**Five-finger robot hand with wrist and forearm: product brief**

**Who needs it and why**
- University and company labs that study grasping buy from our catalogue. They want a right hand that uses ordinary tools and handles and bolts onto the robot arm they own.
- It is a premium product: performance comes first, but wasted cost still counts.
- Volume: 200 a year.

**What it must do**
- 21 joints, 17 of them driven.
- Push with 9 N at each fingertip, all four fingers at once, and 6.5 N at the thumb tip, in short efforts.
- Carry 15 kg hung from the palm in line with the forearm.
- Fingers: bend at least 75° at the knuckle and at the next joint; fan 12° each way, with neighbours making room.
- Thumb: sweep 65° across the palm and lift 30°.
- Wrist: bend 50° each way.
- Speed, one joint moving without load: 300°/s for finger bending, 400°/s for the thumb's two outer joints.
- Sense touch at all five fingertips.

**Size and mass**
- Mounting face to longest fingertip: 470 mm at most; wrist axis to fingertip: 240 mm.
- Palm 100 mm wide at most, without the thumb. Fingers 20 mm wide and thick at most beyond the knuckles.
- Forearm section with covers: 95 × 75 mm at most.
- Mass: 1,192 g, the figure in our customers' arm budgets.

**What it connects to**
- An adapter plate to ISO 9409-1-50-4-M6: four M6 screws on a 50 mm circle, 31.5 mm centring, 6 mm dowel.
- 24 V DC, 65 W at most; CAN FD.

**Use and care**
- Dry indoor labs with light dust.
- Slack from wear must be taken up without dismantling a finger.

**Our shop**
- We are a small precision machine shop with an assembly bench.
- Inside corners should suit a 3 mm cutter. Only simple, low-priced tooling pays back at this volume.

The designer's answer:

**What the loads ask of the joints**

The fingertip force acts 18 mm beyond the tip joint. With links of 45 and 30 mm before that joint, the lever to the knuckle is 93 mm.
- Knuckle: 9 N × 93 mm = 0.84 N·m.
- Thumb, straight out from its first axis: 6.5 N × 116 mm = 0.75 N·m.
- Wrist, with all four fingers pushing: 9 N × (197.5 + 205.5 + 200.5 + 189.5 mm) = 7.1 N·m.
- Hung load: 15 kg × 9.81 = 147 N along the forearm.

**Where seventeen motors can go**

1. *The digit motors sit in the forearm and pull tendons.* A servo of this torque measures 23 × 12 × 27.5 mm. Laid along a finger it is still 23 mm across, and 20 mm is allowed. In a 100 mm palm, sixteen would stand in two rows of eight and take about 63 mm of height, which leaves no room for the thumb.

2. *Four columns by four tiers.* Six columns at 15 mm, with a rail each side, need 100 mm against the 95 allowed. Two columns need eight tiers, 128 mm more length, and break the 470 mm limit. Four by four fits a 74 × 58 mm forearm.

3. *The 17 drives are shared out* as spread, knuckle and middle joint on each finger, four on the thumb and one at the wrist. The four fingertip joints follow their middle joints through crossed steel cords, at 4.7/5.3 = 0.887 of the angle.

**Pulling both ways through a sheath**

4. *Each spool takes in one tendon and pays out its opponent.* A return spring would halve the tendon count, but every grip would then work against it.

5. *Spool sizes set speed against force.* The joint pulley has a radius of 5.3 mm. A 2.8 mm spool gives 690 × 2.8/5.3 = 364°/s and 0.7 × 5.3/2.8 = 1.32 N·m before losses. The thumb's outer joints need speed more than force, so they get 3.5 mm spools and 456°/s.

6. *Tendons are 0.6 mm braided polyethylene in PTFE-lined coil sheaths.* At stall one pulls 0.7 N·m / 2.8 mm = 250 N, against 550 N at break before the knot's loss. Sheath bends cost an estimated 20 to 30%.

7. *The pull closes inside the forearm.* Each sheath pushes on a hollow screw in a 7075 bar above its spool. The bar passes the force to the same frame that holds the servo. Backing the screw out tightens the tendon.

**One joint, sixteen times**

8. *All digit bending joints share one design, and so do the thumb's two root joints.* A 3 mm hardened pin runs in two flanged 3 × 7 × 2 mm bearings. The tongue is 11.8 mm wide between ears 12.2 mm apart. Each flange stands 0.1 mm proud and a 0.1 mm shim fills the rest, so there is no end play.

9. *The pulley drives through a flat against a lug*, so it needs no key or screw. Tendons for the next joint pass over an idler beside it. The palm-side tendon takes a full turn there, so it never lifts off.

10. *The four fingers are one module.* Steps in the palm frame set their knuckles at different heights. They are 16.6 mm wide at a 20.2 mm pitch. At each root a 7075 cross piece turns on two stub pins. The sheaths for the bending joints cross its axis and end in its web.

**Getting 32 sheaths past a bending wrist**

11. *The sheaths run in two rows of sixteen, 2 mm either side of the wrist axis.* At a 2.75 mm pitch a row spans 41.3 mm and fits the 45.3 mm between the palm's ears. A single row of 32 would span 85 mm.

12. *The wrist motor therefore stays out of the axis.* Its 46 mm body would fill that opening. It lies across the fork's base, 39 mm below the axis. Two gears alone at 2.1:1 would need a wheel 54 mm across, in a palm about 36 mm thick. An idler between them keeps the wheel to 26.4 mm. The teeth are 42, 34 and 20 at module 0.6, in case-hardened steel. Output is 3.8 × 2.1 × 0.95 = 7.6 N·m at peak.

13. *The hand drops in from above.* Two 6 mm pivots lie in open half-bores and are clamped under caps. The left collar locates the hand; the right one has 0.2 mm of play, so clamping doesn't load the bearings.

**How the pieces are made at 200 a year**
- Digit links, back shell, wrist fork and frames: milled 6061, anodised. Inside corners are mostly 1.6 mm radius for a 3 mm cutter. The wire slots in the digit links are only 1.6 mm wide and need a 1.5 mm cutter, which your shop has to confirm. Knuckle crosses, knuckle brackets, thumb swivel, tensioner bars and pivot caps are 7075.
- Forearm housing: one extruded 6063 section serves both halves, about 60 m a year. Milling removes the screw ribs where they do no work.
- Gears: turned, hobbed and case-hardened. Pivots: turned stainless with ground journals.
- Finger covers and palm shell: printed PA12, which needs no tooling.
- Fingertip pads, thumb pad and the covers of knuckles, wrist and thumb root: press-moulded silicone or EPDM in simple moulds.
- Tendon idlers, joint spacers and sheath guides: acetal.

**Bought parts and wiring**
- Sixteen digit servos, one planetary wrist servo, 43 bearings, 26 dowel pins and five tactile arrays.
- A power board makes two 12 V, 3 A rails; a control board carries the processor and the CAN FD transceiver.
- A palm board reads the fingertips, so only one lead crosses the wrist. A bow behind the wrist servo gives it slack.

**Order of assembly**
1. Screw the servos to the frame and the spools to the servos; add tensioner bars, boards, base flange and top plate.
2. Fit the wrist drive, then the fork, idler and sheath guide.
3. Screw the wrist gear and the hand's sheath guide to the back shell. Pin each digit from the tip down and the fingers to their brackets on the palm frame. Screw the frame and the thumb into the shell, then fit the back panel and palm board.
4. Lay the hand's pivots in the fork and clamp the caps.
5. Thread, knot and tension the tendons.
6. Fit the finger covers, palm shell, soft covers and housing halves.

For service, four screws release the front housing and expose all 32 tensioners. The housing halves also carry most of the forearm's bending, so the hand mustn't push while one is off.

**Check against the brief**
- Joints: met, 21 with 17 driven.
- Fingertip 9 N: to be tested. At 30% sheath loss, 3% joint loss and a fully bent wrist, about 0.87 N·m remains for the 0.84 needed. The middle joint's tendon also pulls on the knuckle and helps, but its own servo then works above its continuous torque, so this suits short efforts only.
- Four fingers at once: missed with straight fingers. The wrist servo then draws nearly 2 A. The four knuckle servos and two of the middle joints' servos share its 3 A rail and need more than the 1 A left. The wrist's peak of 7.6 N·m also leaves almost nothing above the 7.1 needed and the hand's own weight; its continuous torque is 4.0 N·m. At that peak a 6061 cap with 2.3 mm over the right pivot would be near its limit, so both caps are 7075 with 3 mm there: (3/2.3)² × 503/276 MPa makes them about three times as strong. A power-off brake in the wrist servo must hold this push without current. Whether the six digit servos then keep within 3 A, and all eight together with the thumb's within the 4.8 A for both rails, has to be worked out.
- Thumb 6.5 N: to be tested, on the same sheath losses.
- 15 kg from the palm: to be tested. Each pivot takes about 74 N, and each of the two M3 screws at either end of the servo frame takes that at most. A strap over the palm pad pulls 19 mm off the wrist axis and asks 147 N × 19 mm = 2.8 N·m of the wrist, within its continuous torque. Hooking that load with the fingers isn't covered.
- Finger bending: met, 87.2° and 90°. Fanning: met, 15° with neighbours aside.
- Thumb: met, 75° and 35°. Wrist: met, 55° each way.
- Speed: to be tested. 364 and 456°/s are free speeds for one joint alone; sheath drag of 12% of the stall torque would bring the thumb down to 400°/s. When knuckle and middle joint close together, the middle spool must feed both and limits them to 690 × 2.8/(4.7 + 5.3) = 193°/s.
- Touch: met, five arrays.
- Length: met, 424.5 mm overall and 214.5 mm from the wrist axis.
- Palm: met, about 91 mm. Fingers: missed at the root, where the knuckle cover's sleeves are over 20 mm thick for up to 25 mm beyond the knuckle and the index's is about 21.5 mm wide; met from there on, 16.6 × 17 mm. The sleeves must lie close on the fingers, at 17 + 2 × 1.1 = 19.2 mm thick and 16.6 + 2 × 1.1 = 18.8 mm wide; whether they still follow a bent knuckle has to be tested.
- Forearm section: met, about 85 × 65 mm over the wrist cover's bead.
- Mass: missed. Estimates of 4 × 43 g for the fingers, 66 g thumb, 225 g palm and 910 g forearm give about 1,370 g. I see no cheap way to save 180 g: can your customers' arm budgets take this, and the brakes on top?
- Arm interface: met, four M6 threads on a 50 mm circle, 31.5 mm centring and a 6 mm dowel hole. 24 V DC and CAN FD: met, the power board takes both plugs and the control board has the transceiver.
- 65 W: to be tested. With the converters taken at 90%, both rails at 3 A would draw 72 / 0.9 = 80 W, so the processor caps the servos at 4.8 A together. That is 4.8 × 12 / 0.9 + 0.5 W for the electronics = 64.5 W, before the brakes' current. Whatever the brakes draw beyond the last 0.5 W must come off the 4.8 A.
- Dry labs with light dust: gaiters cover knuckles, thumb root and wrist, but the finger seams are open. To be tested.
- Taking up slack: the 32 tendons are tightened from the forearm, but each screw has only 5.5 mm of thread in its bar, and not all of that can be backed out. Whether the travel covers wear and the polyethylene's creep has to be worked out. Missed for the steel cords that turn the fingertips, which have no adjuster. Each needs one at its end in the first finger link, reachable from outside. The wall there is 3.2 mm thick and one cord of each pair lies 9.5 mm below the finger cover's seat, so the thread and the way in for a key have to be worked out.
- Cost: not costed. Parts, machining hours, the extrusion die and the moulds must be priced against 200 a year before release.

There are no brakes, so a power cut can drop the object. The eight finger-bending and four thumb drives need brakes too, which close when power fails and, like the wrist's, can be released by hand to free a caught finger. Their size, mass and length have to be worked out, and so has the current that holds them open, which counts toward the 65 W.

Two more weak spots stay open. Two thumb pins sit in blind holes and can't be driven out again; each needs a small punch hole through the closed ear. The tendon knots still need a strength test: they must hold more than the 250 N at stall, 45% of the fibre's strength.

The model that follows doesn't have the brakes, the cord adjusters, the slimmer sleeves or the punch holes yet. They hold up its release, and so does your answer on the mass.

design.py (build123d, millimetres) builds the pieces and their assembly, and ends with product, the parts list, where each made piece names the folder of its shop programs. Its other words: bodies: what moves as one, the first standing still; joins: how the copies of a body hold; joints: a tree, each at 0 in the pose drawn; couples: gears, screws, belts and cables; cables: drawn only; order: each copy with the way it comes from, and how far; show: about six seconds of the product at work; stands: false if it is held, hung or bolted down; mounted: what a wall, door or bench holds; slings: cloth or cord fast to two bodies; carries: the load of its use; yearly: how many are made in a year; spec: the ratings, loads, sizes and flows of such a product; drives: what moves each axis; tools: tool points with their payload. Part 1 of 3:

FILE: design.py
"""Tendon-driven right hand with wrist and forearm: 21 joints, 17 of them driven."""

import functools
import math
from bisect import bisect
from itertools import accumulate

from build123d import *


# ---- Skeleton. Hand and wrist are measured from the wrist axis, the forearm from the flange face.
WRIST_Z = 210  # forearm length
FINGER_PITCH, FINGERS_X = 20.2, -0.3
FINGERS = {  # knuckle axis x, y, z, and the roll that arches the hand
    "index": (FINGERS_X - 1.5 * FINGER_PITCH, 1.5, 104.5, -2),
    "middle": (FINGERS_X - 0.5 * FINGER_PITCH, 0, 112.5, 0),
    "ring": (FINGERS_X + 0.5 * FINGER_PITCH, 1.3, 107.5, 2),
    "little": (FINGERS_X + 1.5 * FINGER_PITCH, 4, 96.5, 4.5),
}
WEBS_X = [FINGERS_X + k * FINGER_PITCH for k in (-1, 0, 1)]  # between the fingers
FIRST_L, MIDDLE_L, TIP_L = 45, 30, 27
SPREAD_DROP = 12  # spread axis below the knuckle axis
THUMB_AT = (-28.7, 19.6, 54)  # opposition axis
THUMB_TURN, THUMB_ROLL, THUMB_RISE = 58, 20, 23.5
SWIVEL_L, THUMB_BASE_L, THUMB_MIDDLE_L, THUMB_TIP_L = 16, 39, 36, 34

# ---- Screws: pitch, tap drill, clearance hole, countersink
THREAD = {1.6: (0.35, 1.25, 1.8, 0), 2: (0.4, 1.6, 2.2, 4.5), 2.5: (0.45, 2.05, 2.7, 5.6), 3: (0.5, 2.5, 3.4, 6.72), 4: (0.7, 3.3, 4.5, 0), 6: (1, 5, 6.6, 0)}
LEAD_IN, PRESS, PIN_PRESS, JOURNAL_PRESS = 0.3, 0.01, 0.03, 0.005  # interference of a bearing's seat, a pin's hole and a journal
CORNER = 1.6  # inside corners, for a 3 mm cutter

# ---- The digit joint, the same throughout
PIN_D = 3
BEARING_D, BEARING_W, BEARING_RIM_D, BEARING_RIM_W = 7, 2, 8.1, 0.5  # flanged ball bearing F683
BEARING_SEAT_D, BEARING_RECESS_D = round(BEARING_D - PRESS, 2), 8.4
SHIM_D, SHIM_T = 4.5, 0.1  # between the inner ring and the ear, so that the joint has no end play and the flange runs free
SLOT, TONGUE, FORK = 3.9, 5.9, 6.1  # half widths: between the cheeks, over the cheeks, between the ears
EAR_R, SEAM, RELIEF = 5.5, 0.15, 0.7  # relief: behind each ear, for the cutter's radius in the corner of the next link
LUG_Z, LUG_END, LUG_X = 5.7, 9.5, 0.2  # the lug that the pulley's flat bears on
FLOOR, PULLEY_FLOOR = -5.8, -6.8
TENDON_D, SHEATH_D, WIRE_D = 0.6, 1.2, 0.8
TENDON_HOLE, SHEATH_SEAT = 0.9, 1.3
PULLEY_D, PULLEY_W, PULLEY_R, PULLEY_X, HUB_D = 13, 2.4, 5.3, -1.1, 4.4  # R: to the tendon's middle
BEAD_D, BEAD_R, BEAD_ANGLE = 1.8, 4.9, 60
PULLEY_FLAT = 5.5  # half its length
IDLER_D, IDLER_W, IDLER_R, IDLER_X = 10.4, 3.6, 4.7, (1.3, 2.9)
GROOVE_W, WIDE_GROOVE_W = 0.8, 1.4  # for one turn of tendon, and for two side by side
WIRE_X, WIRE_SLOT, WIRE_FLOOR = -3.1, 1.6, 3.5
POST_X, POST_L, COVER_SCREW_X, COVER_SEAT = 1.8, 5.2, 4, 6.9
ANCHOR_T, ANCHOR_GAP, ANCHOR_Y = 3.2, 6.8, 4
SENSOR_W, SENSOR_Z, SENSOR_T = 9, (13, 20.5), 0.5  # tactile array
PAD_SEAT, THUMB_PAD_SEAT, THUMB_EAR_R = 2.5, 4.5, 7.5
THUMB_PAD_W, THUMB_PAD_FLOOR, THUMB_PAD_TOP, THUMB_PAD_Z, THUMB_PAD_RIBS = 9.6, 7, 9.9, (11.5, 26), 8
THUMB_PIN_END, THUMB_WELL = 8.4, (10.5, 8)  # the well behind the base link's fork: across, deep
SWING_STOP = 3.1  # sheath seats in the swivel, either side of its middle

# Skins: rows of z, x from, x to, back y, palm y, fullness, crown
FINGER_W, FINGER_T, FINGER_FORM = (16.6, 16.1, 15.7), 8.5, (4.5, 0.16)  # widths at the three joints; half thickness
THUMB_W, THUMB_T, THUMB_FORM = (18, 19, 18.2), 9.5, (2.8, 0)
TIP_TAPER = [  # share of the length, of the width, of the back and of the palm side; share of the fullness over an ellipse
    (-0.25, 1, 1, 1, 1), (0, 1, 1, 1, 1), (0.3, 0.99, 0.99, 1, 0.95), (0.48, 0.96, 0.94, 0.98, 0.7), (0.64, 0.91, 0.87, 0.91, 0.45), (0.8, 0.8, 0.74, 0.76, 0.25),
    (0.9, 0.65, 0.58, 0.6, 0.12), (0.965, 0.42, 0.37, 0.38, 0.05), (0.992, 0.21, 0.19, 0.19, 0), (1, 0.07, 0.06, 0.06, 0)]

# ---- Knuckle
WEB_TOP, WEB_T, CROSS_HALF, CHEEK_R = -6.8, 2, 6.9, 5
SPREAD_ARM, KNOT_SINK = 4.9, 0.8  # the spread tendons' knots are sunk in the web, clear of the first segment's cheeks
STOP_Y = 3.2  # sheath seats in the cross, to the back and to the palm
BRACKET_DROP, BRACKET_T, BRACKET_EAR, BRACKET_EAR_R = 21, 3.5, (7.1, 9.8), 3.7
BRACKET_SCREWS, PILOT_D, PILOT_L, BRACKET_BORE = [(5.3, 4.2), (-5.3, -4.2)], 7.5, 1, 5.5

# ---- Palm
PARTING = 4
HAND_ROWS = [
    (9, -29, 24, -9, 9, 6, 0.02), (17, -29.8, 24.8, -10.3, 9.8, 6, 0.05), (23.5, -30.6, 25.8, -13, 11.5, 5.5, 0.15), (28, -33.6, 30, -15.4, 13.5, 5, 0.22),
    (33, -37, 33.1, -16.2, 15, 5, 0.24), (42, -41.5, 37.1, -16.8, 16.5, 5, 0.25), (51, -44.3, 39.8, -17.2, 17.5, 5, 0.26), (62, -46.3, 41.7, -17.3, 18, 5, 0.27),
    (75, -47.3, 42.9, -17, 18.5, 5, 0.27), (87, -47.1, 43.5, -16.2, 18.5, 5, 0.27), (99, -45.5, 43.2, -14.5, 18, 5, 0.27)]
SHELL_TOP, SHELL_FOOT = 87.3, 22.2
SHELL_EDGE = [(-40.5, SHELL_TOP, 4), (-44.2, 92, 6), (-44.8, 96.3, 1.5), (-50, 99.5)]  # it rises beside the index knuckle
SHELL_FLOOR, NECK_FLOOR, SHELL_STEP = -6.2, -5, (-9.3, 83.2)
SHELL_ROOM = [(-23.3, 0), (22, 0), (22, 26, 6), (33, 39, 20), (38, 55, 40), (40.3, 78, 40), (40.3, 105), (-43.5, 105), (-43.5, 70, 40), (-40.3, 50, 40), (-33.5, 35, 20), (-23.3, 26, 6)]
NECK_POCKETS = [(-7.3, (-20, 11, 19, 24)), (-9, (-18, 19, 17, 24))]  # floor, outline
PANEL_SEAT, PANEL_GAP = -8, 0.35
PANEL = [(-42, 82.2, 11), (39.4, 82.2, 11), (36.8, 52, 70), (29.6, 31.2, 8), (-1, 25.6, 85), (-31.5, 31.8, 8), (-39, 52, 70)]
PANEL_WALL, PANEL_RIM = 1.4, 2.5
PANEL_SCREWS, PANEL_BOSS_D = [(-12, 51), (15.5, 51), (-9, 67), (13, 67)], 4.5
FRAME_T, FRAME_PALM, FRAME_X, FRAME_POST = 5.5, 10.4, (-39, 38.3), 6
FRAME_SCREWS = list(zip(WEBS_X, (73, 75, 65)))
THUMB_SCREWS = [(-23.5, THUMB_AT[2] - 5), (-23.5, THUMB_AT[2] + 5)]
THUMB_LUG_T, THUMB_WALL, THUMB_WALL_TOP, THUMB_STOPS_Y, THUMB_FOOT = 2.4, (-20.2, -16.7), 23, (14.3, 20.1), (-30, 0)
THUMB_CROSSING = 17.2  # the swing's sheaths pass the bracket's wall here
PALM_BOARD, PALM_BOARD_T, PALM_BOARD_Y, PALM_BOARD_SCREWS = (-14.5, 32, 20.5, 58), 1, -4.2, [(-11.5, 43), (17.5, 43)]
PALM_WALL, PALM_POST_D, PALM_WELL_D = 1.6, 6.4, 4.8
PALM_FOOT_SCREWS = [(25.5, 35)]
PALM_POSTS = [*((at, FRAME_PALM) for at in FRAME_SCREWS[1:]), *((at, PARTING) for at in PALM_FOOT_SCREWS)]  # and the y that each stands on
PALM_PAD, PALM_PAD_SEAT, PALM_PAD_T = [(-5.5, 83, 3), (23, 83, 4), (31, 72, 8), (28, 54, 20), (20, 42, 4), (2, 42, 4), (2, 63, 12), (-5.5, 72, 4)], 17.2, 2
FACET_AT, FACET_TURN, FACET = (-29, 20, 58), 55, (18.5, 23)  # the face that the thumb boot sits on, and its half axes
COLLAR_L, BOOT_WALL = 2, 1.6

# ---- Soft covers
COVER_WALL = 1.1
KNUCKLE_ROWS = [(85, -47.2, 43.5, -16.3, 18.5, 5, 0.27), (97, -45.8, 42.6, -14.7, 17.2, 6, 0.17), (109, -44.1, 40.4, -12.4, 14.2, 7, 0.07), (121, -42.2, 40, -10.8, 11.4, 8, 0.02), (132, -40, 40, -10.3, 10.6, 9, 0)]
KNUCKLE_TOPS = [(129.8, 128.8), (129.2, 126.8), (125.3, 119.4), (116.6, 109)]  # each sleeve's edge, at its thumb side and at its far side
KNUCKLE_WEBS, KNUCKLE_SLIT, KNUCKLE_VALLEY = list(zip(WEBS_X, (118, 114, 106.5))), 1.3, 3
WRIST_COVER_ROWS = [(-52, -41.2, 41.2, -31.1, 31.1, 7, 0), (-40, -41.3, 41.3, -31.1, 31.1, 7, 0), (-23, -41.5, 41.5, -30.5, 30.5, 6, 0), (-7, -41.4, 41.2, -26.5, 26.5, 5, 0),
                    (6, -40.1, 39.6, -22.5, 22.5, 5, 0), (16, -37.2, 35.7, -19.3, 19, 5, 0.05), (27, -33.3, 29.6, -17, 15.8, 5, 0.15)]
WRIST_COVER_TOP = [(-50, 25.8), (-31, 25.8), (-1.5, 18.5, 90), (28, 25.8), (50, 25.8)]
WRIST_BEAD = [(-55.6, 0.1), (-54.6, 1), (-52.3, 1.5), (-50, 1), (-48.6, -0.4)]  # z, and how far it stands out
WRIST_GRIP, WRIST_LIP_TOP = 0.8, -50  # the lip is stretched so far each side
BOOT_MOUTH, BOOT_GRIP = 21, 0.945  # along the thumb's base link
BOOT_RINGS = [  # per cent of the way from facet to mouth, shift in x and z, half width, half height, lean
    (0, 0, 0, *FACET, 0), (10, -0.3, 0, 18.3, 23, 3), (27, -3.9, 3.1, 16.9, 25.8, 24), (43, -1.1, 0, 13.9, 19.5, 15), (58, -1.9, -0.8, 14.6, 18.4, 14), (73, -0.6, -0.9, 13.1, 15.2, 6),
    (87, -0.4, -0.2, 12.7, 13.1, 0), (100, 0, 0, 11.7, 11.8, 0)]

# ---- Wrist
WRIST_EAR_R, EAR_LEFT, EAR_RIGHT, BRIDGE_Z = 9.5, (-30.3, -23.3), (22, 25.3), 8
PIVOT_D, WRIST_BEARING_D, WRIST_BEARING_W = 6, 13, 5  # ball bearing 686
PIVOT_PLAY = 0.2  # between the right collar and its cheek, so that the hand drops in before the caps clamp it
MODULE, GEAR_TEETH, IDLER_TEETH, PINION_TEETH, GEAR_W, BACKLASH = 0.6, 42, 34, 20, 6.5, 0.05
GEAR_SCREWS, GEAR_DOWEL = [(6.6, 6.5), (-6.6, 6.5)], (0, 9.2)  # y, z
IDLER_Z = -MODULE * (GEAR_TEETH + IDLER_TEETH) / 2  # idler and pinion
MOTOR_Z = IDLER_Z - MODULE * (IDLER_TEETH + PINION_TEETH) / 2
IDLER_PIN_D, IDLER_BEARING_D, IDLER_BEARING_W = 6, 10, 6  # drawn cup needle bearing HK0606
GRIND = 0.1  # left on seats and journals that are ground
CHEEK_X, CHEEK_HALF, CAP_H, CAP_GAP, CAP_SCREW_Y = (32.3, 39.5), 9, 6, 0.2, 6
FORK_TOP, FORK_TOP_HALF, FORK_KNEE, FORK_FOOT = -23, 13, -49, -55
FORK_RIB, FORK_FACE_SINK = (30, 27), 0.5
FORK_SCREWS, FORK_WELL_D, FORK_WELL_FLOOR = [(x, y) for x in (-14, 14) for y in (-20, 20)], 9, -49
FORK_BOSS_R, FORK_ROOM_END = 5.7, 35.5
FORK_ROOMS = [(27, -49), (25.7, -47), (24.5, -45), (23.2, -43), (22, -41), (20.8, -39), (19.5, -37), (18, -34.5), (16.5, -32), (12.5, -25.5)]  # half depth, ceiling
GUIDE_HOLES, GUIDE_PITCH, GUIDE_HOLE_D, GUIDE_X, GUIDE_Y = 16, 2.75, 1.5, -0.7, 2
GUIDE_TOP, GUIDE_SCREWS = -19.5, [(-12, 9.5), (12, 9.5)]
PALM_GUIDE_Z, PALM_GUIDE_SCREW = (2.5, 7.5), (6.6, 17.5)
HALL_X, HALL_TOP, HALL_SCREW_X, MAGNET_X = (-32, -28.8, -24.6), -10.8, -26.7, -28
MOTOR_D, MOTOR_L, MOTOR_FACE, MOTOR_PILOT_D, MOTOR_PCD, MOTOR_SPLINE = 22, 46, 21.5, 10, 17, (5.9, 5)
MOTOR_PLATE_T, MOTOR_FOOT, MOTOR_FOOT_SCREWS = 3.2, (31.8, 3.5), [(28.2, -9.8), (28.2, 9.8)]

# ---- Forearm
ARM_W, ARM_D, ARM_R, ARM_WALL, ARM_RIB_T, ARM_RIB_W = 74, 58, 5, 1, 2.6, 7
RIM_T, SPIGOT_L, PLATE_T = 3, 1.5, 2
ARM_TOP = WRIST_Z + FORK_FOOT - RIM_T
HOUSING_SCREW_X, HOUSING_SCREW_Z, HOUSING_SINK, HOUSING_LUG_T = 20.5, (10.5, ARM_TOP - 5), 0.35, 5
HOUSING_PLAY, RIB_LAND, RIB_LEFT = 0.2, 6, 0.2  # the ribs are milled away between the screws
FLANGE_T, FLANGE_PCD, FLANGE_CENTRING_D, FLANGE_DOWEL_D = 8, 50, 31.5, 6  # ISO 9409-1-50-4-M6, tapped, for the arm's adapter plate
SHEATH_SLOT = (-23, 9.5, 21, 15.2)
RAIL_X, RAIL_Y, FRAME_WEB_T = (29.5, 35), (-1, 6), 3
RAIL_MID = (sum(RAIL_X) / 2, sum(RAIL_Y) / 2)
COLUMNS, TIERS = [-22.5, -7.5, 7.5, 22.5], [25, 57, 89, 121]
SERVO_W, SERVO_L, SERVO_ABOVE, SERVO_BELOW, SERVO_TAB_T, SERVO_HOLES, SERVO_AXIS = 12, 23, 6, 21.5, 1.5, 27.5, -5.5
SPLINE, SPLINE_TEETH, SPLINE_L = (3.9, 3.3), 15, 2.8
SPOOL_D, SPOOL_H, SPOOL_GROOVES, SPOOL_ANCHOR, LANE_X = 9, 6.2, (2.6, 4.6), (1.3, 3.2), 3.5
SPOOL_R = {"Spool": 2.8, "Fast spool": 3.5}  # to the tendon's middle; the thumb bends at 450 degrees a second, the fingers at 364
SPOOL_Y = RAIL_Y[1] + SERVO_ABOVE + 0.4
BAR_Z, BAR_H, BAR_Y = 5, 6.5, (12.3, 19.1)  # above the spool's axis
BAR_TOE = (3, 4)  # length and height: it props each foot against the tendons' pull
TENSIONER_L, TENSIONER_HEAD, TENSIONER_OUT, LOCK_NUT = 8, (4.4, 3), 2.5, (5, 1.25)
SPACER_L, SPACER_D, BOARD_T, BOARD_HALF = 17, 4.5, 1.2, 35
BOARDS_Z = {"power": (15, 77), "control": (79, 141)}
BOARD_SCREW_IN, LEAD_SLOT, LEAD_SLOT_R = 3.5, (7, 5), 1  # a servo's lead passes the board with its JST GH plug, 5 by 4.15
LEAD_Z, SERVO_SOCKET_Z = 14.5, 8.5  # slot and socket, above the servo's tier
SOCKETS = {"wrist servo": (-15, 119), "zero switch": (-28.5, 119), "palm": (0, 119), "link from": (0, 56), "link to": (0, 86)}  # x, z
LINK_WAY = 3  # the two servo sockets in front of the link's stand aside so far, to let its plug in
PORTS = {"supply": (-1, 52, 12, 6.4), "bus": (1, 52, 8.5, 5.6), "usb": (1, 116, 9, 5.4)}  # side, z, length, height


# ---------------------------------------------------------------- sketches and features
ADD, CUT, KEEP = Mode.ADD, Mode.SUBTRACT, Mode.INTERSECT
X, Y, Z = Vector(1, 0, 0), Vector(0, 1, 0), Vector(0, 0, 1)
FAR = 60


def outline(corners):
    """A sketch through corners (u, v) or (u, v, radius)."""
    spots, runs = [Vector(c[0], c[1]) for c in corners], []
    for k, corner in enumerate(corners):
        here = spots[k]
        back, on = (spots[k - 1] - here).normalized(), (spots[(k + 1) % len(spots)] - here).normalized()
        half = math.radians(back.get_angle(on)) / 2
        if len(corner) > 2 and corner[2] and half < 1.57:
            r = corner[2]
            runs.append([here + back * (r / math.tan(half)), here + (back + on).normalized() * (r / math.sin(half) - r), here + on * (r / math.tan(half))])
        else:
            runs.append([here])
    edges = []
    for run, following in zip(runs, runs[1:] + runs[:1]):
        if len(run) == 3:
            edges.append(Edge.make_three_point_arc(*run))
        if (following[0] - run[-1]).length > 1e-6:
            edges.append(Edge.make_line(run[-1], following[0]))
    return Face(Wire(edges))


def rect(u0, v0, u1, v1, r=0):
    return outline([(u0, v0, r), (u1, v0, r), (u1, v1, r), (u0, v1, r)])


def disc(u, v, d):
    return Face(Wire.make_circle(d / 2, Plane((u, v, 0))))


def mirrored(half):
    """The corners of one half, and their image across u = 0."""
    return [*half, *[(-c[0], *c[1:]) for c in reversed(half)]]


def slab(axis, start, end, sketch, mode=ADD):
    """Extrudes a sketch along "x" (drawn in y, z), "y" (x, z) or "z" (x, y)."""
    plane, way = {"x": (Plane.YZ.offset(start), X), "y": (Plane.XZ.offset(-start), Y), "z": (Plane.XY.offset(start), Z)}[axis]
    return extrude(plane * sketch, amount=abs(end - start), dir=way * math.copysign(1, end - start), mode=mode)


def turned(corners, at=(0, 0, 0), along=Z, mode=ADD):
    """Revolves corners (radius, height) about an axis."""
    return revolve(Plane(at, z_dir=along).location * (Plane.XZ * outline(corners)), Axis(at, along), mode=mode)


def hole(at, along, d, depth, lead=0, point=False):
    """A hole from a face, with a lead-in chamfer, and the drill's point if it is blind."""
    r = d / 2
    mouth = [(0, 0), (r + lead, 0), (r, lead)] if lead else [(0, 0), (r, 0)]
    turned([*mouth, (r, depth), (0, depth + 0.182 * d * point)], at, along, CUT)


def tapped(at, along, d, depth):
    """A blind thread, drilled two pitches deeper."""
    pitch, drill = THREAD[d][:2]
    hole(at, along, d, depth)
    hole(at, along, drill, depth + 2 * pitch, point=True)


def clearance(at, along, d, depth):
    hole(at, along, THREAD[d][2], depth)


def countersunk(at, along, d, depth, sink=0):
    """For an ISO 10642 head."""
    hole(at, along, THREAD[d][2], depth, lead=(THREAD[d][3] - THREAD[d][2]) / 2 + sink)


def spline_corners(outer, root):
    return [((outer if k % 2 == 0 else root) / 2 * math.cos(math.pi * k / SPLINE_TEETH), (outer if k % 2 == 0 else root) / 2 * math.sin(math.pi * k / SPLINE_TEETH)) for k in range(2 * SPLINE_TEETH)]


def gear_outline(teeth):
    """Involute teeth, 20 degrees, the first on +u."""
    pitch = MODULE * teeth / 2
    base, tip, root = pitch * math.cos(math.radians(20)), pitch + MODULE, pitch - 1.25 * MODULE
    involute = lambda r: math.tan(a := math.acos(min(base / r, 1))) - a
    half = lambda r: (math.pi * MODULE / 2 - BACKLASH) / (2 * pitch) + involute(pitch) - involute(r)
    polar = lambda r, a: Vector(r * math.cos(a), r * math.sin(a))
    edges, step = [], 2 * math.pi / teeth
    for a in (k * step for k in range(teeth)):
        edges += [Edge.make_three_point_arc(*(polar(r, a - half(r)) for r in (root, pitch, tip))), Edge.make_three_point_arc(*(polar(tip, a + s * half(tip)) for s in (-1, 0, 1))),
                  Edge.make_three_point_arc(*(polar(r, a + half(r)) for r in (tip, pitch, root))), Edge.make_three_point_arc(*(polar(root, a + b) for b in (half(root), step / 2, step - half(root))))]
    return Face(Wire(edges))


# ---------------------------------------------------------------- skins
def section(z, x0, x1, back, palm, n, crown, mid=0, side=0, count=20, relief=None):
    """The outline at height z, widest at y = mid. side -1 or 1: only the back or the palm half."""
    edges = []
    for high, bow in ((palm - mid, 0), (back - mid, crown)):
        fine = []
        for k in range(401):
            t = math.copysign(abs(math.cos(k * math.pi / 400)) ** (2 / n), 200 - k) if k != 200 else 0
            rise = math.sin(k * math.pi / 400) ** (2 / n) * (1 - bow * t * t) if 0 < k < 400 else 0
            fine.append(Vector((x0 + x1) / 2 + t * (x1 - x0) / 2, mid + high * rise, z))
        run = [0, *accumulate((b - a).length for a, b in zip(fine, fine[1:]))]
        spots = [(bisect(run, s := run[-1] * k / count) - 1, s) for k in range(1, count)]
        points = [fine[0], *(fine[i] + (fine[i + 1] - fine[i]) * ((s - run[i]) / (run[i + 1] - run[i])) for i, s in spots), fine[-1]]
        if relief:
            points = [p + Y * relief(p.X, z, math.copysign(1, high)) for p in points]
        ways = [Y * math.copysign(run[-1] / count, way * high) for way in (1, -1)]
        edges.append(Edge.make_spline(points, ways, parameters=list(range(count + 1)), scale=False))
    return Wire([edges[side < 0], Edge.make_line((x0, mid, z), (x1, mid, z))] if side else edges)


def even(rows, count):
    """Rows at even steps, on curves that pass through the given ones and never overshoot them."""
    steps = [math.hypot(b[0] - a[0], max(abs(v - u) for u, v in zip(a[1:5], b[1:5]))) for a, b in zip(rows, rows[1:])]
    rates = [[(v - u) / h for u, v in zip(a, b)] for a, b, h in zip(rows, rows[1:], steps)]
    slopes = [rates[0], *([2 * p * q / (p + q) if p * q > 0 else 0 for p, q in zip(a, b)] for a, b in zip(rates, rates[1:])), rates[-1]]
    out = []
    for i in range(count):
        s, k = i * sum(steps) / (count - 1), 0
        while k < len(steps) - 1 and s > steps[k]:
            s, k = s - steps[k], k + 1
        t, h = s / steps[k], steps[k]
        out.append([(1 + 2 * t) * (1 - t) ** 2 * a + t * (1 - t) ** 2 * h * p + t * t * (3 - 2 * t) * b + t * t * (t - 1) * h * q for a, b, p, q in zip(rows[k], rows[k + 1], slopes[k], slopes[k + 1])])
    return out


def skin(rows, sections, wall=0, **form):
    """A smooth solid along z through the rows; with wall, the room inside it."""
    rows = [(z, x0 + wall, x1 - wall, back + wall, palm - wall, n, crown) for z, x0, x1, back, palm, n, crown in rows]
    return Solid.make_loft([section(*row, **form) for row in even(rows, sections)])


def shank_skin(length, widths, thick, form, wall=0):
    """A digit's skin between two joints, running on past both."""
    width = lambda z: (widths[0] + (widths[1] - widths[0]) * z / length) / 2
    return skin([(z, -width(z), width(z), -thick, thick, *form) for z in (-7, length + 9)], 2, wall)


@functools.cache
def tip_skin(length, width, thick, form):
    return skin([(z * length, -w * width / 2, w * width / 2, -b * thick, p * thick, 2 + f * (form[0] - 2), f * form[1]) for z, w, b, p, f in TIP_TAPER], 22)


FIRST_SKIN = (FIRST_L, FINGER_W[:2], FINGER_T, FINGER_FORM)
MIDDLE_SKIN = (MIDDLE_L, FINGER_W[1:], FINGER_T, FINGER_FORM)
TIP_SKIN = (TIP_L, FINGER_W[2], FINGER_T, FINGER_FORM)
THUMB_BASE_SKIN = (THUMB_BASE_L, THUMB_W[:2], THUMB_T, THUMB_FORM)
THUMB_MIDDLE_SKIN = (THUMB_MIDDLE_L, THUMB_W[1:], THUMB_T, THUMB_FORM)
THUMB_TIP_SKIN = (THUMB_TIP_L, THUMB_W[2], THUMB_T, THUMB_FORM)


@functools.cache
def hand_skin(side, wall=0):
    return skin(HAND_ROWS, 24, wall, mid=PARTING - side * bool(wall), side=side, count=28)


# ---------------------------------------------------------------- where the links stand
HAND = Pos(0, 0, WRIST_Z)
KNUCKLES = {name: Pos(x, y, z) * Rot(0, 0, roll) for name, (x, y, z, roll) in FINGERS.items()}
THUMB_OUT = Vector(-math.cos(math.radians(THUMB_TURN)), math.sin(math.radians(THUMB_TURN)), 0)
SWIVEL = Plane(THUMB_AT, x_dir=Z, z_dir=THUMB_OUT).location
SWING = Pos(0, 0, SWIVEL_L) * Rot(0, 0, THUMB_ROLL - 90)
THUMB_BASE = SWIVEL * SWING * Rot(-THUMB_RISE, 0, 0)
THUMB_MIDDLE = THUMB_BASE * Pos(0, 0, THUMB_BASE_L)
THUMB_TIP = THUMB_MIDDLE * Pos(0, 0, THUMB_MIDDLE_L)
FACET_OUT = Vector(-math.cos(math.radians(FACET_TURN)), math.sin(math.radians(FACET_TURN)), 0)
FACET_PLANE = Plane(FACET_AT, x_dir=Z.cross(FACET_OUT), z_dir=FACET_OUT)
GUIDE_XS = [GUIDE_X + (k - (GUIDE_HOLES - 1) / 2) * GUIDE_PITCH for k in range(GUIDE_HOLES)]
MOTOR_SCREWS = [(MOTOR_PCD / 2 * math.cos(a), MOTOR_PCD / 2 * math.sin(a)) for a in (math.radians(90 + 120 * k) for k in range(3))]
FLANGE_HOLES = [(FLANGE_PCD / 2 * math.cos(a), FLANGE_PCD / 2 * math.sin(a)) for a in (math.radians(45 + 90 * k) for k in range(4))]
BOARD_Y = RAIL_Y[0] - SPACER_L
BOARD_SCREWS = {name: [(s * RAIL_MID[0], z) for s in (-1, 1) for z in (z0 + BOARD_SCREW_IN, z1 - BOARD_SCREW_IN)] for name, (z0, z1) in BOARDS_Z.items()}
BAR_SCREW_Z = SERVO_AXIS + BAR_Z + BAR_H / 2
TENDON_LANES = [(s * LANE_X, SPOOL_Y + groove) for s, groove in zip((-1, 1), SPOOL_GROOVES)]


def spot(frame, *point):
    return (frame * Pos(*point)).position


# ---------------------------------------------------------------- fingers and thumb
ROOT_SIDE = [(-12, SEAM), (-EAR_R, SEAM), (-EAR_R, -EAR_R, EAR_R), (EAR_R, -EAR_R, EAR_R)]


def fork_side(length, ear=EAR_R):
    return [(ear, length + ear, ear), (-ear, length + ear, ear), (-ear, length - SEAM), (-12, length - SEAM)]


def palm_wedge(length, ear=EAR_R):
    """What may stand above the ears between two joints that bend a right angle."""
    start, top = LUG_Z + 0.2, EAR_R + 5
    return [(EAR_R, start), (top, start + top - EAR_R), (top, length - start - top + ear), (ear, length - start)]


def bearing_seats(way, half, at=(0, 0, 0)):
    """One bore through both cheeks, and a recess in each for the bearing's flange."""
    hole(Vector(at) + way * half, -way, BEARING_SEAT_D, 2 * half)
    for s in (-1, 1):
        hole(Vector(at) + way * s * half, way * -s, BEARING_RECESS_D, BEARING_RIM_W - 0.1)


def tongue(ear=EAR_R):
    """Narrows a segment's root to go between the ears of the link below."""
    clear, back = ear + 0.2, ear + RELIEF
    for s in (-1, 1):
        slab("x", s * TONGUE, s * 12, outline([(-back, -9), (12, -9), (12, clear), (-back, clear, back)]), CUT)
    if ear > EAR_R:
        slab("y", -12, -EAR_R, rect(-12, -1, 12, SEAM + CORNER + 1.5) - rect(-TONGUE, SEAM, TONGUE, 12, CORNER), CUT)
    slab("y", PULLEY_FLOOR, 12, outline([(-SLOT, -8), (SLOT, -8), (SLOT, LUG_Z, CORNER), (-SLOT, LUG_Z, CORNER)]), CUT)
    bearing_seats(X, TONGUE)


def fork(length, corner=CORNER, blind=None):
    """blind: how far past the middle the pin's hole ends, so that the far side stays closed; such a pin can't be driven out again."""
    slab("y", -EAR_R - RELIEF, 12, rect(-FORK, length - ANCHOR_GAP, FORK, length + 12, corner), CUT)
    slab("y", PULLEY_FLOOR, 12, rect(-SLOT, length - ANCHOR_GAP, SLOT, length + 12, corner), CUT)
    hole((-12, 0, length), X, PIN_D - PIN_PRESS, 12 + (blind or 12))


def wire_slot(floor, end):
    slab("y", floor, 12, rect(WIRE_X - WIRE_SLOT / 2, LUG_Z - 2.5, WIRE_X + WIRE_SLOT / 2, end), CUT)


def finger_segment(form, anchors):
    length = form[0]
    post = (length / 2 - POST_L / 2, length / 2 + POST_L / 2)
    anchor = length - ANCHOR_GAP
    lug = [(FORK, anchor - ANCHOR_T, CORNER), (LUG_X, anchor - ANCHOR_T), (LUG_X, anchor + 2)] if anchors else [(FORK, anchor + 2)]
    with BuildPart() as segment:
        add(shank_skin(*form))
        slab("x", -12, 12, outline(ROOT_SIDE + fork_side(length)), KEEP)
        tongue()
        fork(length)
        slab("y", FLOOR, 12, outline([(LUG_X, 3), (SLOT, 3), (SLOT, post[0], CORNER), (POST_X, post[0], 0.4), (POST_X, post[1], 0.4), (FORK, post[1], CORNER), *lug,
                                      (-FORK, anchor + 2), (-FORK, LUG_END, CORNER), (LUG_X, LUG_END, 0.6)]), CUT)
        wire_slot(WIRE_FLOOR, LUG_END + 1)
        tapped((COVER_SCREW_X, EAR_R, length / 2), -Y, 1.6, 4.5)
        if anchors:  # for the heads of the two cords that turn the tip
            for x, s in zip(IDLER_X, (1, -1)):
                hole((x + 0.3, s * ANCHOR_Y, anchor), -Z, TENDON_HOLE, ANCHOR_T)
    return segment.part


def make_first_segment():
    return finger_segment(FIRST_SKIN, anchors=True)


def make_middle_segment():
    return finger_segment(MIDDLE_SKIN, anchors=False)


def segment_cover(form):
    length = form[0]
    with BuildPart() as cover:
        add(shank_skin(*form))
        slab("x", -12, 12, outline(palm_wedge(length)), KEEP)
        slab("y", EAR_R, EAR_R + 1.2, rect(-SLOT - 0.5, 0, POST_X - 0.3, length), CUT)
        for x, z in ((-FORK + 0.25, (LUG_END + 2, length - 9)), (FORK - 1.45, (length / 2 + POST_L / 2 + 2, max(length - 14, 22.5)))):  # ribs that locate it in the pocket
            slab("y", EAR_R - 1.5, EAR_R, rect(x, z[0], x + 1.2, z[1]))
        clearance((COVER_SCREW_X, COVER_SEAT, length / 2), -Y, 1.6, 2)
        hole((COVER_SCREW_X, COVER_SEAT, length / 2), Y, 3.6, 3)
    return cover.part


def make_first_cover():
    return segment_cover(FIRST_SKIN)


def make_middle_cover():
    return segment_cover(MIDDLE_SKIN)


def pad_seat(length, seat):
    """The line between a tip and its pad, from the palm side to the nail."""
    return [(EAR_R, LUG_END, 2), (seat, SENSOR_Z[0] - 0.9, 2), (seat, length - 3.7 - seat / 2, 3), (-12, length + 2.3)]


def tip_link(form, seat, ear):
    with BuildPart() as tip:
        add(tip_skin(*form))
        slab("x", -12, 12, outline(ROOT_SIDE + pad_seat(form[0], seat)), KEEP)
        tongue(ear)
        slab("y", seat - SENSOR_T, 12, rect(-SENSOR_W / 2, SENSOR_Z[0], SENSOR_W / 2, SENSOR_Z[1], CORNER), CUT)
        wire_slot(seat - SENSOR_T, SENSOR_Z[0] + 2)
    return tip.part


def make_tip_segment():
    return tip_link(TIP_SKIN, PAD_SEAT, EAR_R)


def make_thumb_tip():
    return tip_link(THUMB_TIP_SKIN, THUMB_PAD_SEAT, THUMB_EAR_R)


def pad_side(length, seat, ear):
    start = ear + 0.4
    return outline([(EAR_R + 5, start + 5), (EAR_R, start), *pad_seat(length, seat), (-12, FAR), (EAR_R + 5, FAR)])


def pad_on(form, seat, ear):
    with BuildPart() as pad:
        add(tip_skin(*form))
        slab("x", -12, 12, pad_side(form[0], seat, ear), KEEP)
    return pad.part


def make_tip_pad():
    return pad_on(TIP_SKIN, PAD_SEAT, EAR_R)


def make_thumb_tip_pad():
    return pad_on(THUMB_TIP_SKIN, THUMB_PAD_SEAT, THUMB_EAR_R)


def make_tactile_array():
    with BuildPart() as array:
        slab("y", -SENSOR_T, 0, rect(-SENSOR_W / 2 + 0.2, SENSOR_Z[0] + 0.4, SENSOR_W / 2 - 0.2, SENSOR_Z[1] - 0.2, CORNER))
    return array.part


def thumb_shank(form, ear_below):
    length = form[0]
    add(shank_skin(*form))
    slab("x", -12, 12, outline(ROOT_SIDE + palm_wedge(length, THUMB_EAR_R) + fork_side(length, THUMB_EAR_R)), KEEP)
    tongue(ear_below)
    fork(length, 2.1, THUMB_PIN_END)
    slab("y", -12, 12, rect(-FORK, length - SEAM, FORK, length + 12, CORNER), CUT)


THUMB_STOPS = [(PULLEY_X, STOP_Y), (PULLEY_X, -STOP_Y), (IDLER_X[0] + 0.3, STOP_Y), (IDLER_X[1], -STOP_Y)]  # two tendons for this joint, two for the next
THUMB_WIRE, THUMB_WALL_Z = (-2.2, 0.8), (BOOT_MOUTH - 1, THUMB_BASE_L - ANCHOR_GAP - THUMB_WELL[1])  # the wall that the sheaths butt on


def make_thumb_base():
    with BuildPart() as link:
        thumb_shank(THUMB_BASE_SKIN, EAR_R)
        slab("y", FLOOR, 12, rect(-5, LUG_END - 1, 5, THUMB_WALL_Z[0], 2.1), CUT)  # the sheaths dip in here
        hole((0, 0, THUMB_WALL_Z[1]), Z, THUMB_WELL[0], THUMB_WELL[1] + 1)
        for (x, y), d in [*((at, TENDON_HOLE) for at in THUMB_STOPS), (THUMB_WIRE, SHEATH_SEAT)]:
            hole((x, y, THUMB_WALL_Z[1]), -Z, d, THUMB_WALL_Z[1] - THUMB_WALL_Z[0] + 0.5)
    return link.part


def make_thumb_middle():
    with BuildPart() as link:
        thumb_shank(THUMB_MIDDLE_SKIN, THUMB_EAR_R)
        slab("y", FLOOR + 0.4, 12, outline([(LUG_X, 3), (SLOT, 3), (SLOT, THUMB_MIDDLE_L), (-SLOT, THUMB_MIDDLE_L), (-SLOT, LUG_END, CORNER), (LUG_X, LUG_END, 0.6)]), CUT)
        slab("y", FLOOR, 12, rect(-SLOT, LUG_END + 2, SLOT, THUMB_MIDDLE_L, 2.1), CUT)  # the tendon on the back runs down to the tip's pulley
        slab("y", THUMB_PAD_FLOOR, 12, rect(-THUMB_PAD_W / 2, THUMB_PAD_Z[0], THUMB_PAD_W / 2, THUMB_PAD_Z[1], CORNER), CUT)
        wire_slot(WIRE_FLOOR, LUG_END + 2.5)
    return link.part


def make_thumb_pad():
    pitch = (THUMB_PAD_Z[1] - THUMB_PAD_Z[0] - 1) / THUMB_PAD_RIBS
    with BuildPart() as pad:
        slab("y", THUMB_PAD_FLOOR, THUMB_PAD_TOP, rect(-THUMB_PAD_W / 2, THUMB_PAD_Z[0], THUMB_PAD_W / 2, THUMB_PAD_Z[1], CORNER))
        slab("z", 0, FAR, disc(0, THUMB_PAD_TOP - 0.1 - 14, 28), KEEP)
        for k in range(1, THUMB_PAD_RIBS):
            z = THUMB_PAD_Z[0] + 0.5 + k * pitch
            slab("z", z - 0.3, z + 0.3, rect(-8, THUMB_PAD_FLOOR, 8, 12) - disc(0, THUMB_PAD_TOP - 0.6 - 14, 28), CUT)
    return pad.part


def make_thumb_swivel():
    """A tongue on the opposition pin, and a fork for the swing pin, rolled against it."""
    half, web = THUMB_W[0] / 2 - 0.5, LUG_Z + 1.5
    with BuildPart() as swivel:
        slab("x", -TONGUE, TONGUE, outline(mirrored([(EAR_R, -EAR_R, EAR_R), (EAR_R, web)])))
        slab("y", -12, 12, rect(-SLOT, -8, SLOT, LUG_Z), CUT)
        ears = outline(mirrored([(EAR_R, web - SWIVEL_L), (EAR_R, EAR_R, EAR_R)]))
        extrude(SWING * (Plane.YZ * ears), amount=half, both=True)
        extrude(SWING * (Plane.XZ * rect(-FORK, -ANCHOR_GAP, FORK, 12)), amount=12, both=True, mode=CUT)
        bearing_seats(X, TONGUE)
        hole(spot(SWING, 12, 0, 0), spot(SWING, -1, 0, 0) - SWING.position, PIN_D - PIN_PRESS, 24)
        for x, y in SWING_STOPS:
            hole((x, y, LUG_Z), Z, TENDON_HOLE, 5)
            hole((x, y, LUG_Z), Z, SHEATH_SEAT, 1.5, point=True)
    return swivel.part


SWING_STOPS = [(SWING_STOP, 2.3), (-SWING_STOP, 0)]
CROSS_STOPS = [(PULLEY_X, STOP_Y), (PULLEY_X, -STOP_Y), (IDLER_X[0], STOP_Y), (IDLER_X[1], -STOP_Y)]


def make_knuckle_cross():
    half, under = 8, WEB_TOP - WEB_T
    with BuildPart() as cross:
        slab("x", -half, half, outline(mirrored([(CROSS_HALF, -FAR), (CROSS_HALF, WEB_TOP), (EAR_R, WEB_TOP), (EAR_R, EAR_R, EAR_R)])))
        slab("y", -12, 12, outline(mirrored([(CHEEK_R, -SPREAD_DROP - CHEEK_R, CHEEK_R), (CHEEK_R, under, CORNER), (half, under), (half, 12)])), KEEP)
        slab("y", -12, 12, rect(-FORK, WEB_TOP, FORK, 12), CUT)
        slab("x", -12, 12, rect(BEARING_W - CROSS_HALF, -FAR, CROSS_HALF - BEARING_W, under), CUT)
        hole((12, 0, 0), -X, PIN_D - PIN_PRESS, 24)
        bearing_seats(Y, CROSS_HALF, (0, 0, -SPREAD_DROP))
        for x, y in CROSS_STOPS:
            hole((x, y, under), Z, TENDON_HOLE, WEB_T)
            hole((x, y, under), Z, SHEATH_SEAT, 0.8, point=True)
        for s in (-1, 1):
            hole((s * SPREAD_ARM, 0, under), Z, TENDON_HOLE, WEB_T)
            hole((s * SPREAD_ARM, 0, WEB_TOP), -Z, BEAD_D, KNOT_SINK, point=True)
        hole((WIRE_X + 0.6, 0, under), Z, SHEATH_SEAT, WEB_T)
    return cross.part


def make_knuckle_bracket():
    foot, top = -BRACKET_DROP, BRACKET_T - BRACKET_DROP
    with BuildPart() as bracket:
        slab("y", -BRACKET_EAR[1], BRACKET_EAR[1], outline(mirrored([(BRACKET_EAR_R, foot), (BRACKET_EAR_R, BRACKET_EAR_R - SPREAD_DROP, BRACKET_EAR_R)])))
        slab("x", -12, 12, rect(-BRACKET_EAR[0], top, BRACKET_EAR[0], 0), CUT)
        slab("z", foot, top, outline(mirrored([(BRACKET_EAR_R, -BRACKET_EAR[1]), (8.2, -6, 2), (8.2, 6, 2), (BRACKET_EAR_R, BRACKET_EAR[1])])))
        turned([(0, 0), (PILOT_D / 2 - 0.03, 0), (PILOT_D / 2 - 0.03, PILOT_L), (0, PILOT_L)], (0, 0, foot), -Z)
        hole((0, 0, top), -Z, BRACKET_BORE, BRACKET_T + PILOT_L, LEAD_IN)
        hole((0, 12, -SPREAD_DROP), -Y, PIN_D - PIN_PRESS, 24)
        for (x, y), s in zip(BRACKET_SCREWS, (1, -1)):
            countersunk((x, y, top), -Z, 2, BRACKET_T)
            hole((s * SPREAD_ARM, 0, foot), Z, TENDON_HOLE, BRACKET_T)
            hole((s * SPREAD_ARM, 0, foot), Z, SHEATH_SEAT, 2, point=True)
    return bracket.part


def grooved(d, start, end, grooves, radius):
    """The rim of a wheel with tendon grooves (middle, width), as corners for turned()."""
    bottom = radius - TENDON_D / 2
    return [(d / 2, start), *[c for g, w in grooves for c in ((d / 2, g - w / 2), (bottom, g - w / 2), (bottom, g + w / 2), (d / 2, g + w / 2))], (d / 2, end)]


PULLEY_BORE = IDLER_BORE = PIN_D + 0.1  # both run on the pin; the pulley is hard anodised and greased there
PULLEY_HUB, PULLEY_FACES = -SLOT + 0.1, (PULLEY_X - PULLEY_W / 2, PULLEY_X + PULLEY_W / 2)
PULLEY_BLANK = 2 * math.ceil(math.hypot(LUG_Z, PULLEY_FLAT))
IDLER_GROOVES = list(zip(IDLER_X, (WIDE_GROOVE_W, GROOVE_W)))  # the palm side's tendon takes a full turn, so that it never lifts off
BEAD_AT = (BEAD_R * math.cos(math.radians(BEAD_ANGLE)), BEAD_R * math.sin(math.radians(BEAD_ANGLE)))


def make_joint_pulley():
    """Round, and drawn out to a long flat that drives the link's lug. The tendon's knot lies in the cross hole."""
    r, corner = PULLEY_D / 2, math.hypot(LUG_Z, PULLEY_FLAT)
    touch = math.atan2(PULLEY_FLAT, LUG_Z) + math.acos(r / corner)
    with BuildPart() as pulley:
        turned([(0, PULLEY_HUB), (HUB_D / 2, PULLEY_HUB), (HUB_D / 2, PULLEY_FACES[0]), *grooved(PULLEY_BLANK, *PULLEY_FACES, [(PULLEY_X, GROOVE_W)], PULLEY_R), (0, PULLEY_FACES[1])])
        u, v = r * math.cos(touch), r * math.sin(touch)
        flanks = Wire.make_polygon([(u, -v), (LUG_Z, -PULLEY_FLAT), (LUG_Z, PULLEY_FLAT), (u, v)], close=False)
        slab("z", -SLOT, SLOT, Face(Wire([*flanks.edges(), Edge.make_three_point_arc((u, v), (-r, 0), (u, -v))])), KEEP)
        hole((0, 0, PULLEY_HUB), Z, PULLEY_BORE, 2 * SLOT, LEAD_IN)
        hole((*BEAD_AT, -SLOT), Z, BEAD_D, 2 * SLOT)
    return pulley.part


def make_joint_idler():
    with BuildPart() as idler:
        turned([(0, LUG_X), *grooved(IDLER_D, LUG_X, LUG_X + IDLER_W, IDLER_GROOVES, IDLER_R), (0, LUG_X + IDLER_W)])
        hole((0, 0, LUG_X + IDLER_W), -Z, IDLER_BORE, IDLER_W, LEAD_IN)
    return idler.part


def make_joint_spacer():
    with BuildPart() as spacer:
        turned([(0, LUG_X), (HUB_D / 2, LUG_X), (HUB_D / 2, LUG_X + IDLER_W), (0, LUG_X + IDLER_W)])
        hole((0, 0, LUG_X + IDLER_W), -Z, IDLER_BORE, IDLER_W, LEAD_IN)
    return spacer.part


# ---------------------------------------------------------------- palm
def shell_edge(lift=0):
    """All that lies above the upper edge of the shells."""
    return outline([*[(c[0] + lift, c[1] + lift, *c[2:]) for c in SHELL_EDGE], (-50, 140), (FAR, 140), (FAR, SHELL_TOP + lift)])


def panel_outline(grow=0):
    middle = [sum(c[k] for c in PANEL) / len(PANEL) for k in (0, 1)]
    size = [(max(c[k] for c in PANEL) - min(c[k] for c in PANEL)) / 2 for k in (0, 1)]
    return outline([(*(c[k] + grow * (c[k] - middle[k]) / size[k] for k in (0, 1)), c[2] + grow) for c in PANEL])


def make_back_shell():
    left, right = EAR_LEFT[0], EAR_RIGHT[1]
    with BuildPart() as shell:
        add(hand_skin(-1))
        slab("y", -FAR, FAR, shell_edge(), CUT)
        slab("x", left, right, outline(mirrored([(WRIST_EAR_R, -WRIST_EAR_R, WRIST_EAR_R), (WRIST_EAR_R, SHELL_FOOT - 0.2)])))
        slab("x", left, right, rect(-WRIST_EAR_R, 0, PARTING, SHELL_FOOT + 7))
        slab("z", 0, 14, rect(right, -FAR, FAR, FAR), CUT)
        slab("y", -FAR, FAR, rect(EAR_LEFT[1], -20, EAR_RIGHT[0], BRIDGE_Z, 2.5), CUT)
        slab("y", -FAR, PANEL_SEAT, panel_outline(PANEL_GAP / 2), CUT)
        slab("y", NECK_FLOOR, FAR, outline(SHELL_ROOM), CUT)
        slab("y", SHELL_FLOOR, FAR, outline(SHELL_ROOM) - rect(-FAR, -20, FAR, 28), CUT)
        for floor, box in NECK_POCKETS:
            slab("y", floor, FAR, rect(*box, 2.1), CUT)
        slab("y", SHELL_STEP[0], FAR, rect(-38.5, SHELL_STEP[1], 19, 105, 2.5), CUT)
        slab("y", -FAR, FAR, rect(PALM_BOARD[0] + 7, PALM_BOARD[1] + 2, PALM_BOARD[2] - 8, PALM_BOARD[3], 4), CUT)
        slab("y", -FAR, FAR, rect(25, 72, 35, 80, 3), CUT)
        for x, z in PALM_BOARD_SCREWS:
            slab("y", SHELL_FLOOR, PALM_BOARD_Y, disc(x, z, 4.5))
            hole((x, PALM_BOARD_Y, z), -Y, 2, 4)
        for x, z in PALM_FOOT_SCREWS:
            slab("y", SHELL_FLOOR, PARTING, Pos(x, z) * Rot(0, 0, 50) * outline(mirrored([(4, -3.9), (4, 4, 4)])))  # square to the wall
            tapped((x, PARTING, z), -Y, 2.5, 6.5)
        for x, z in FRAME_SCREWS + THUMB_SCREWS:
            clearance((x, SHELL_FLOOR, z), -Y, 2.5, 2)
        for x, z in PANEL_SCREWS:
            clearance((x, SHELL_FLOOR, z), -Y, 2, 2)
        hole((left, 0, 0), X, WRIST_BEARING_D - PRESS, WRIST_BEARING_W, LEAD_IN)
        hole((left, 0, 0), X, WRIST_BEARING_D - 2, 8)
        hole((right, 0, 0), -X, WRIST_BEARING_D, 4, LEAD_IN)
        for y, z in GEAR_SCREWS:
            hole((right, y, z), -X, 2, right - EAR_RIGHT[0] + 2.5)
        hole((right, *GEAR_DOWEL), -X, PIN_D - PIN_PRESS, right - EAR_RIGHT[0])
        for x, way, depth in ((left, X, 8), (right, -X, 4)):
            countersunk((x, *PALM_GUIDE_SCREW), way, 2, depth)
        hole((MAGNET_X, 0, -WRIST_EAR_R - 1), Z, 3.05, 2.3)
    return shell.part


def make_back_panel():
    with BuildPart() as room:
        add(hand_skin(-1, PANEL_WALL))
        slab("y", -FAR, 0, panel_outline(-PANEL_RIM), KEEP)
        for x, z in PANEL_SCREWS:
            turned([(0, 0), (PANEL_BOSS_D / 2, 0), (PANEL_BOSS_D / 2 + 4, 12), (0, 12)], (x, PANEL_SEAT, z), -Y, CUT)
    with BuildPart() as panel:
        add(hand_skin(-1))
        slab("y", -FAR, PANEL_SEAT, panel_outline(-PANEL_GAP / 2), KEEP)
        add(room.part, mode=CUT)
        for x, z in PANEL_SCREWS:
            tapped((x, PANEL_SEAT, z), -Y, 2, 3.8)
    return panel.part

def make_palm_frame():
    seats = [z - BRACKET_DROP for _, _, z, _ in FINGERS.values()]
    top, bottom = [(FRAME_X[0], seats[0])], [(FRAME_X[0], seats[0] - FRAME_T, 1)]
    for (x, z), a, b in zip(FRAME_SCREWS, seats, seats[1:]):
        step = x + math.copysign(0.5, b - a)
        top += [(step, a, CORNER * (a < b)), (step, b, CORNER * (b < a))]
        half = FRAME_POST / 2
        bottom += [(x - half, a - FRAME_T, CORNER), (x - half, z - half, half), (x + half, z - half, half), (x + half, b - FRAME_T, CORNER)]
    with BuildPart() as frame:
        slab("y", SHELL_FLOOR, FRAME_PALM, outline([*top, (FRAME_X[1], seats[-1]), (FRAME_X[1], seats[-1] - FRAME_T, 1), *reversed(bottom)]))
        for x, z in FRAME_SCREWS:
            tapped((x, SHELL_FLOOR, z), Y, 2.5, 5.5)
            tapped((x, FRAME_PALM, z), -Y, 2.5, 6.5)
        for knuckle in KNUCKLES.values():
            seat = knuckle * Pos(0, 0, -BRACKET_DROP)
            hole(seat.position, -Z, PILOT_D, FRAME_T, LEAD_IN)
            extrude(seat * rect(-6, -1.6, 6, 1.6, CORNER), amount=FRAME_T + 2, dir=-Z, mode=CUT)
            for x, y in BRACKET_SCREWS:
                hole(spot(seat, x, y, 0), -Z, 2, FRAME_T + 2)
    return frame.part


def make_thumb_bracket():
    x, y, z = THUMB_AT
    with BuildPart() as bracket:
        slab("z", z - FORK - THUMB_LUG_T, z + FORK + THUMB_LUG_T, outline([
            (THUMB_FOOT[0], SHELL_FLOOR), (THUMB_WALL[1], SHELL_FLOOR), (THUMB_WALL[1], THUMB_WALL_TOP), (THUMB_WALL[0], THUMB_WALL_TOP), (x + 3.5, y + EAR_R, 4), (x - EAR_R, y + EAR_R, EAR_R),
            (x - EAR_R, y - 5, 6), (THUMB_FOOT[0], THUMB_FOOT[1], 4)]))
        slab("x", -FAR, THUMB_WALL[0], rect(THUMB_FOOT[1] + 1.5, z - FORK, FAR, z + FORK, 2.1), CUT)
        hole((x, y, z + 12), -Z, PIN_D - PIN_PRESS, 24)
        for sx, sz in THUMB_SCREWS:
            tapped((sx, SHELL_FLOOR, sz), Y, 2.5, 5.5)
        for sy in THUMB_STOPS_Y:
            hole((THUMB_WALL[1], sy, z + PULLEY_X), -X, TENDON_HOLE, 5)
            hole((THUMB_WALL[1], sy, z + PULLEY_X), -X, SHEATH_SEAT, 2, point=True)
        for s in (-1, 1):
            hole((THUMB_WALL[1], THUMB_CROSSING, z + s * SWING_STOP), -X, 2, 5)
    return bracket.part


def facet_ring(inset):
    return Face(Wire([Edge.make_ellipse(FACET[0] - inset, FACET[1] - inset, FACET_PLANE)]))


def make_palm_shell():
    with BuildPart() as mound:  # under the thumb, with the collar that the boot is glued round
        extrude(facet_ring(0), amount=24, dir=-FACET_OUT)
        extrude(facet_ring(BOOT_WALL + 0.2), amount=COLLAR_L, dir=FACET_OUT)
        slab("y", PARTING + 3, FAR, rect(-FAR, 0, FAR, 100), KEEP)
    with BuildPart() as shell:
        add(hand_skin(1))
        extrude(facet_ring(-4), amount=20, dir=FACET_OUT, mode=CUT)
        add(mound.part)
        slab("y", PALM_PAD_SEAT - 3, PALM_PAD_SEAT, outline(PALM_PAD))
        add(hand_skin(1, PALM_WALL).split(FACET_PLANE.offset(-PALM_WALL), Keep.BOTTOM), mode=CUT)
        extrude(facet_ring(BOOT_WALL + 1.3).moved(Pos(FACET_OUT * 5)), amount=26, dir=-FACET_OUT, mode=CUT)
        slab("y", PARTING, FAR, rect(-FAR, SHELL_FOOT, FAR, SHELL_TOP), KEEP)
        slab("y", PALM_PAD_SEAT - 1.4, PALM_PAD_SEAT, outline(PALM_PAD))
        slab("y", PALM_PAD_SEAT, FAR, outline(PALM_PAD), CUT)
        for (x, z), foot in PALM_POSTS:
            slab("y", foot, PALM_PAD_SEAT if foot > PARTING else 13.5, disc(x, z, PALM_POST_D + 0.6))
            clearance((x, foot, z), Y, 2.5, 12)
            hole((x, foot + 2.5, z), Y, PALM_WELL_D, 15)
    return shell.part


def palm_pad_outline():
    """With a hole over each of the shell's two screws into the frame."""
    return outline(PALM_PAD) - [disc(x, z, PALM_WELL_D) for (x, z), foot in PALM_POSTS if foot > PARTING]


def make_palm_pad():
    with BuildPart() as pad:
        slab("y", PALM_PAD_SEAT, PALM_PAD_SEAT + PALM_PAD_T, palm_pad_outline())
    return pad.part


def make_palm_board():
    x0, z0, x1, z1 = PALM_BOARD
    with BuildPart() as board:
        slab("z", 0, PALM_BOARD_T, rect(-x1, z0, -x0, z1, 2))
        for x, z in PALM_BOARD_SCREWS:
            clearance((-x, z, 0), Z, 2, PALM_BOARD_T)
    return board.part


# ---------------------------------------------------------------- soft covers: each is its outer body less its room
def knuckle_relief(x, z, side):
    """The arch of the fingers and the valleys between them, which die away toward the shells."""
    share = min(max((z - KNUCKLE_ROWS[0][0]) / 30, 0), 1)
    share = share * share * (3 - 2 * share)
    arch = 0.2 + 0.04 * x + 0.0027 * x * x
    edge = max(1 - (abs(x) / 41) ** 10, 0)
    return share * edge * (arch - side * KNUCKLE_VALLEY * sum(math.exp(-((x - web) / 3.2) ** 2) for web, _ in KNUCKLE_WEBS))


def knuckle_edge():
    """All that lies above the four sleeves, and the slits between them."""
    half, corners = KNUCKLE_SLIT / 2, [(-50, 108), (-38.8, KNUCKLE_TOPS[0][0], 6)]
    for (x, web), before, after in zip(KNUCKLE_WEBS, KNUCKLE_TOPS, KNUCKLE_TOPS[1:]):
        corners += [(x - half, before[1], 1.3), (x - half, web, half), (x + half, web, half), (x + half, after[0], 1.3)]
    return outline([*corners, (40, KNUCKLE_TOPS[-1][1], 2), (50, 96), (50, 140), (-50, 140)])


def knuckle_outer():
    with BuildPart() as outer:
        add(skin(KNUCKLE_ROWS, 10, mid=2, count=44, relief=knuckle_relief))
        slab("y", -FAR, FAR, shell_edge(0.02), KEEP)
        slab("y", -FAR, FAR, knuckle_edge(), CUT)
    return outer.part


def knuckle_room():
    webs = [(x, z - COVER_WALL) for x, z in KNUCKLE_WEBS]
    with BuildPart() as room:
        add(skin(KNUCKLE_ROWS, 10, COVER_WALL, mid=2, count=44, relief=knuckle_relief))
        slab("y", -FAR, FAR, outline([(-50, webs[0][1] + 4), (webs[0][0] - 4, webs[0][1]), (webs[0][0] + 4, webs[0][1]), (webs[1][0] - 4, webs[1][1]), (webs[1][0] + 4, webs[1][1]),
                                      (webs[2][0] - 4, webs[2][1]), (50, webs[2][1]), (50, 140), (-50, 140)]), CUT)
        sleeve = Wire(section(0, -FINGER_W[0] / 2, FINGER_W[0] / 2, -FINGER_T, FINGER_T, *FINGER_FORM))
        for knuckle in KNUCKLES.values():
            extrude(knuckle * Pos(0, 0, -7) * Face(sleeve), amount=145 - knuckle.position.Z, dir=Z)
    return room.part


def make_knuckle_cover():
    with BuildPart() as cover:
        add(knuckle_outer())
        add(knuckle_room(), mode=CUT)
    return cover.part
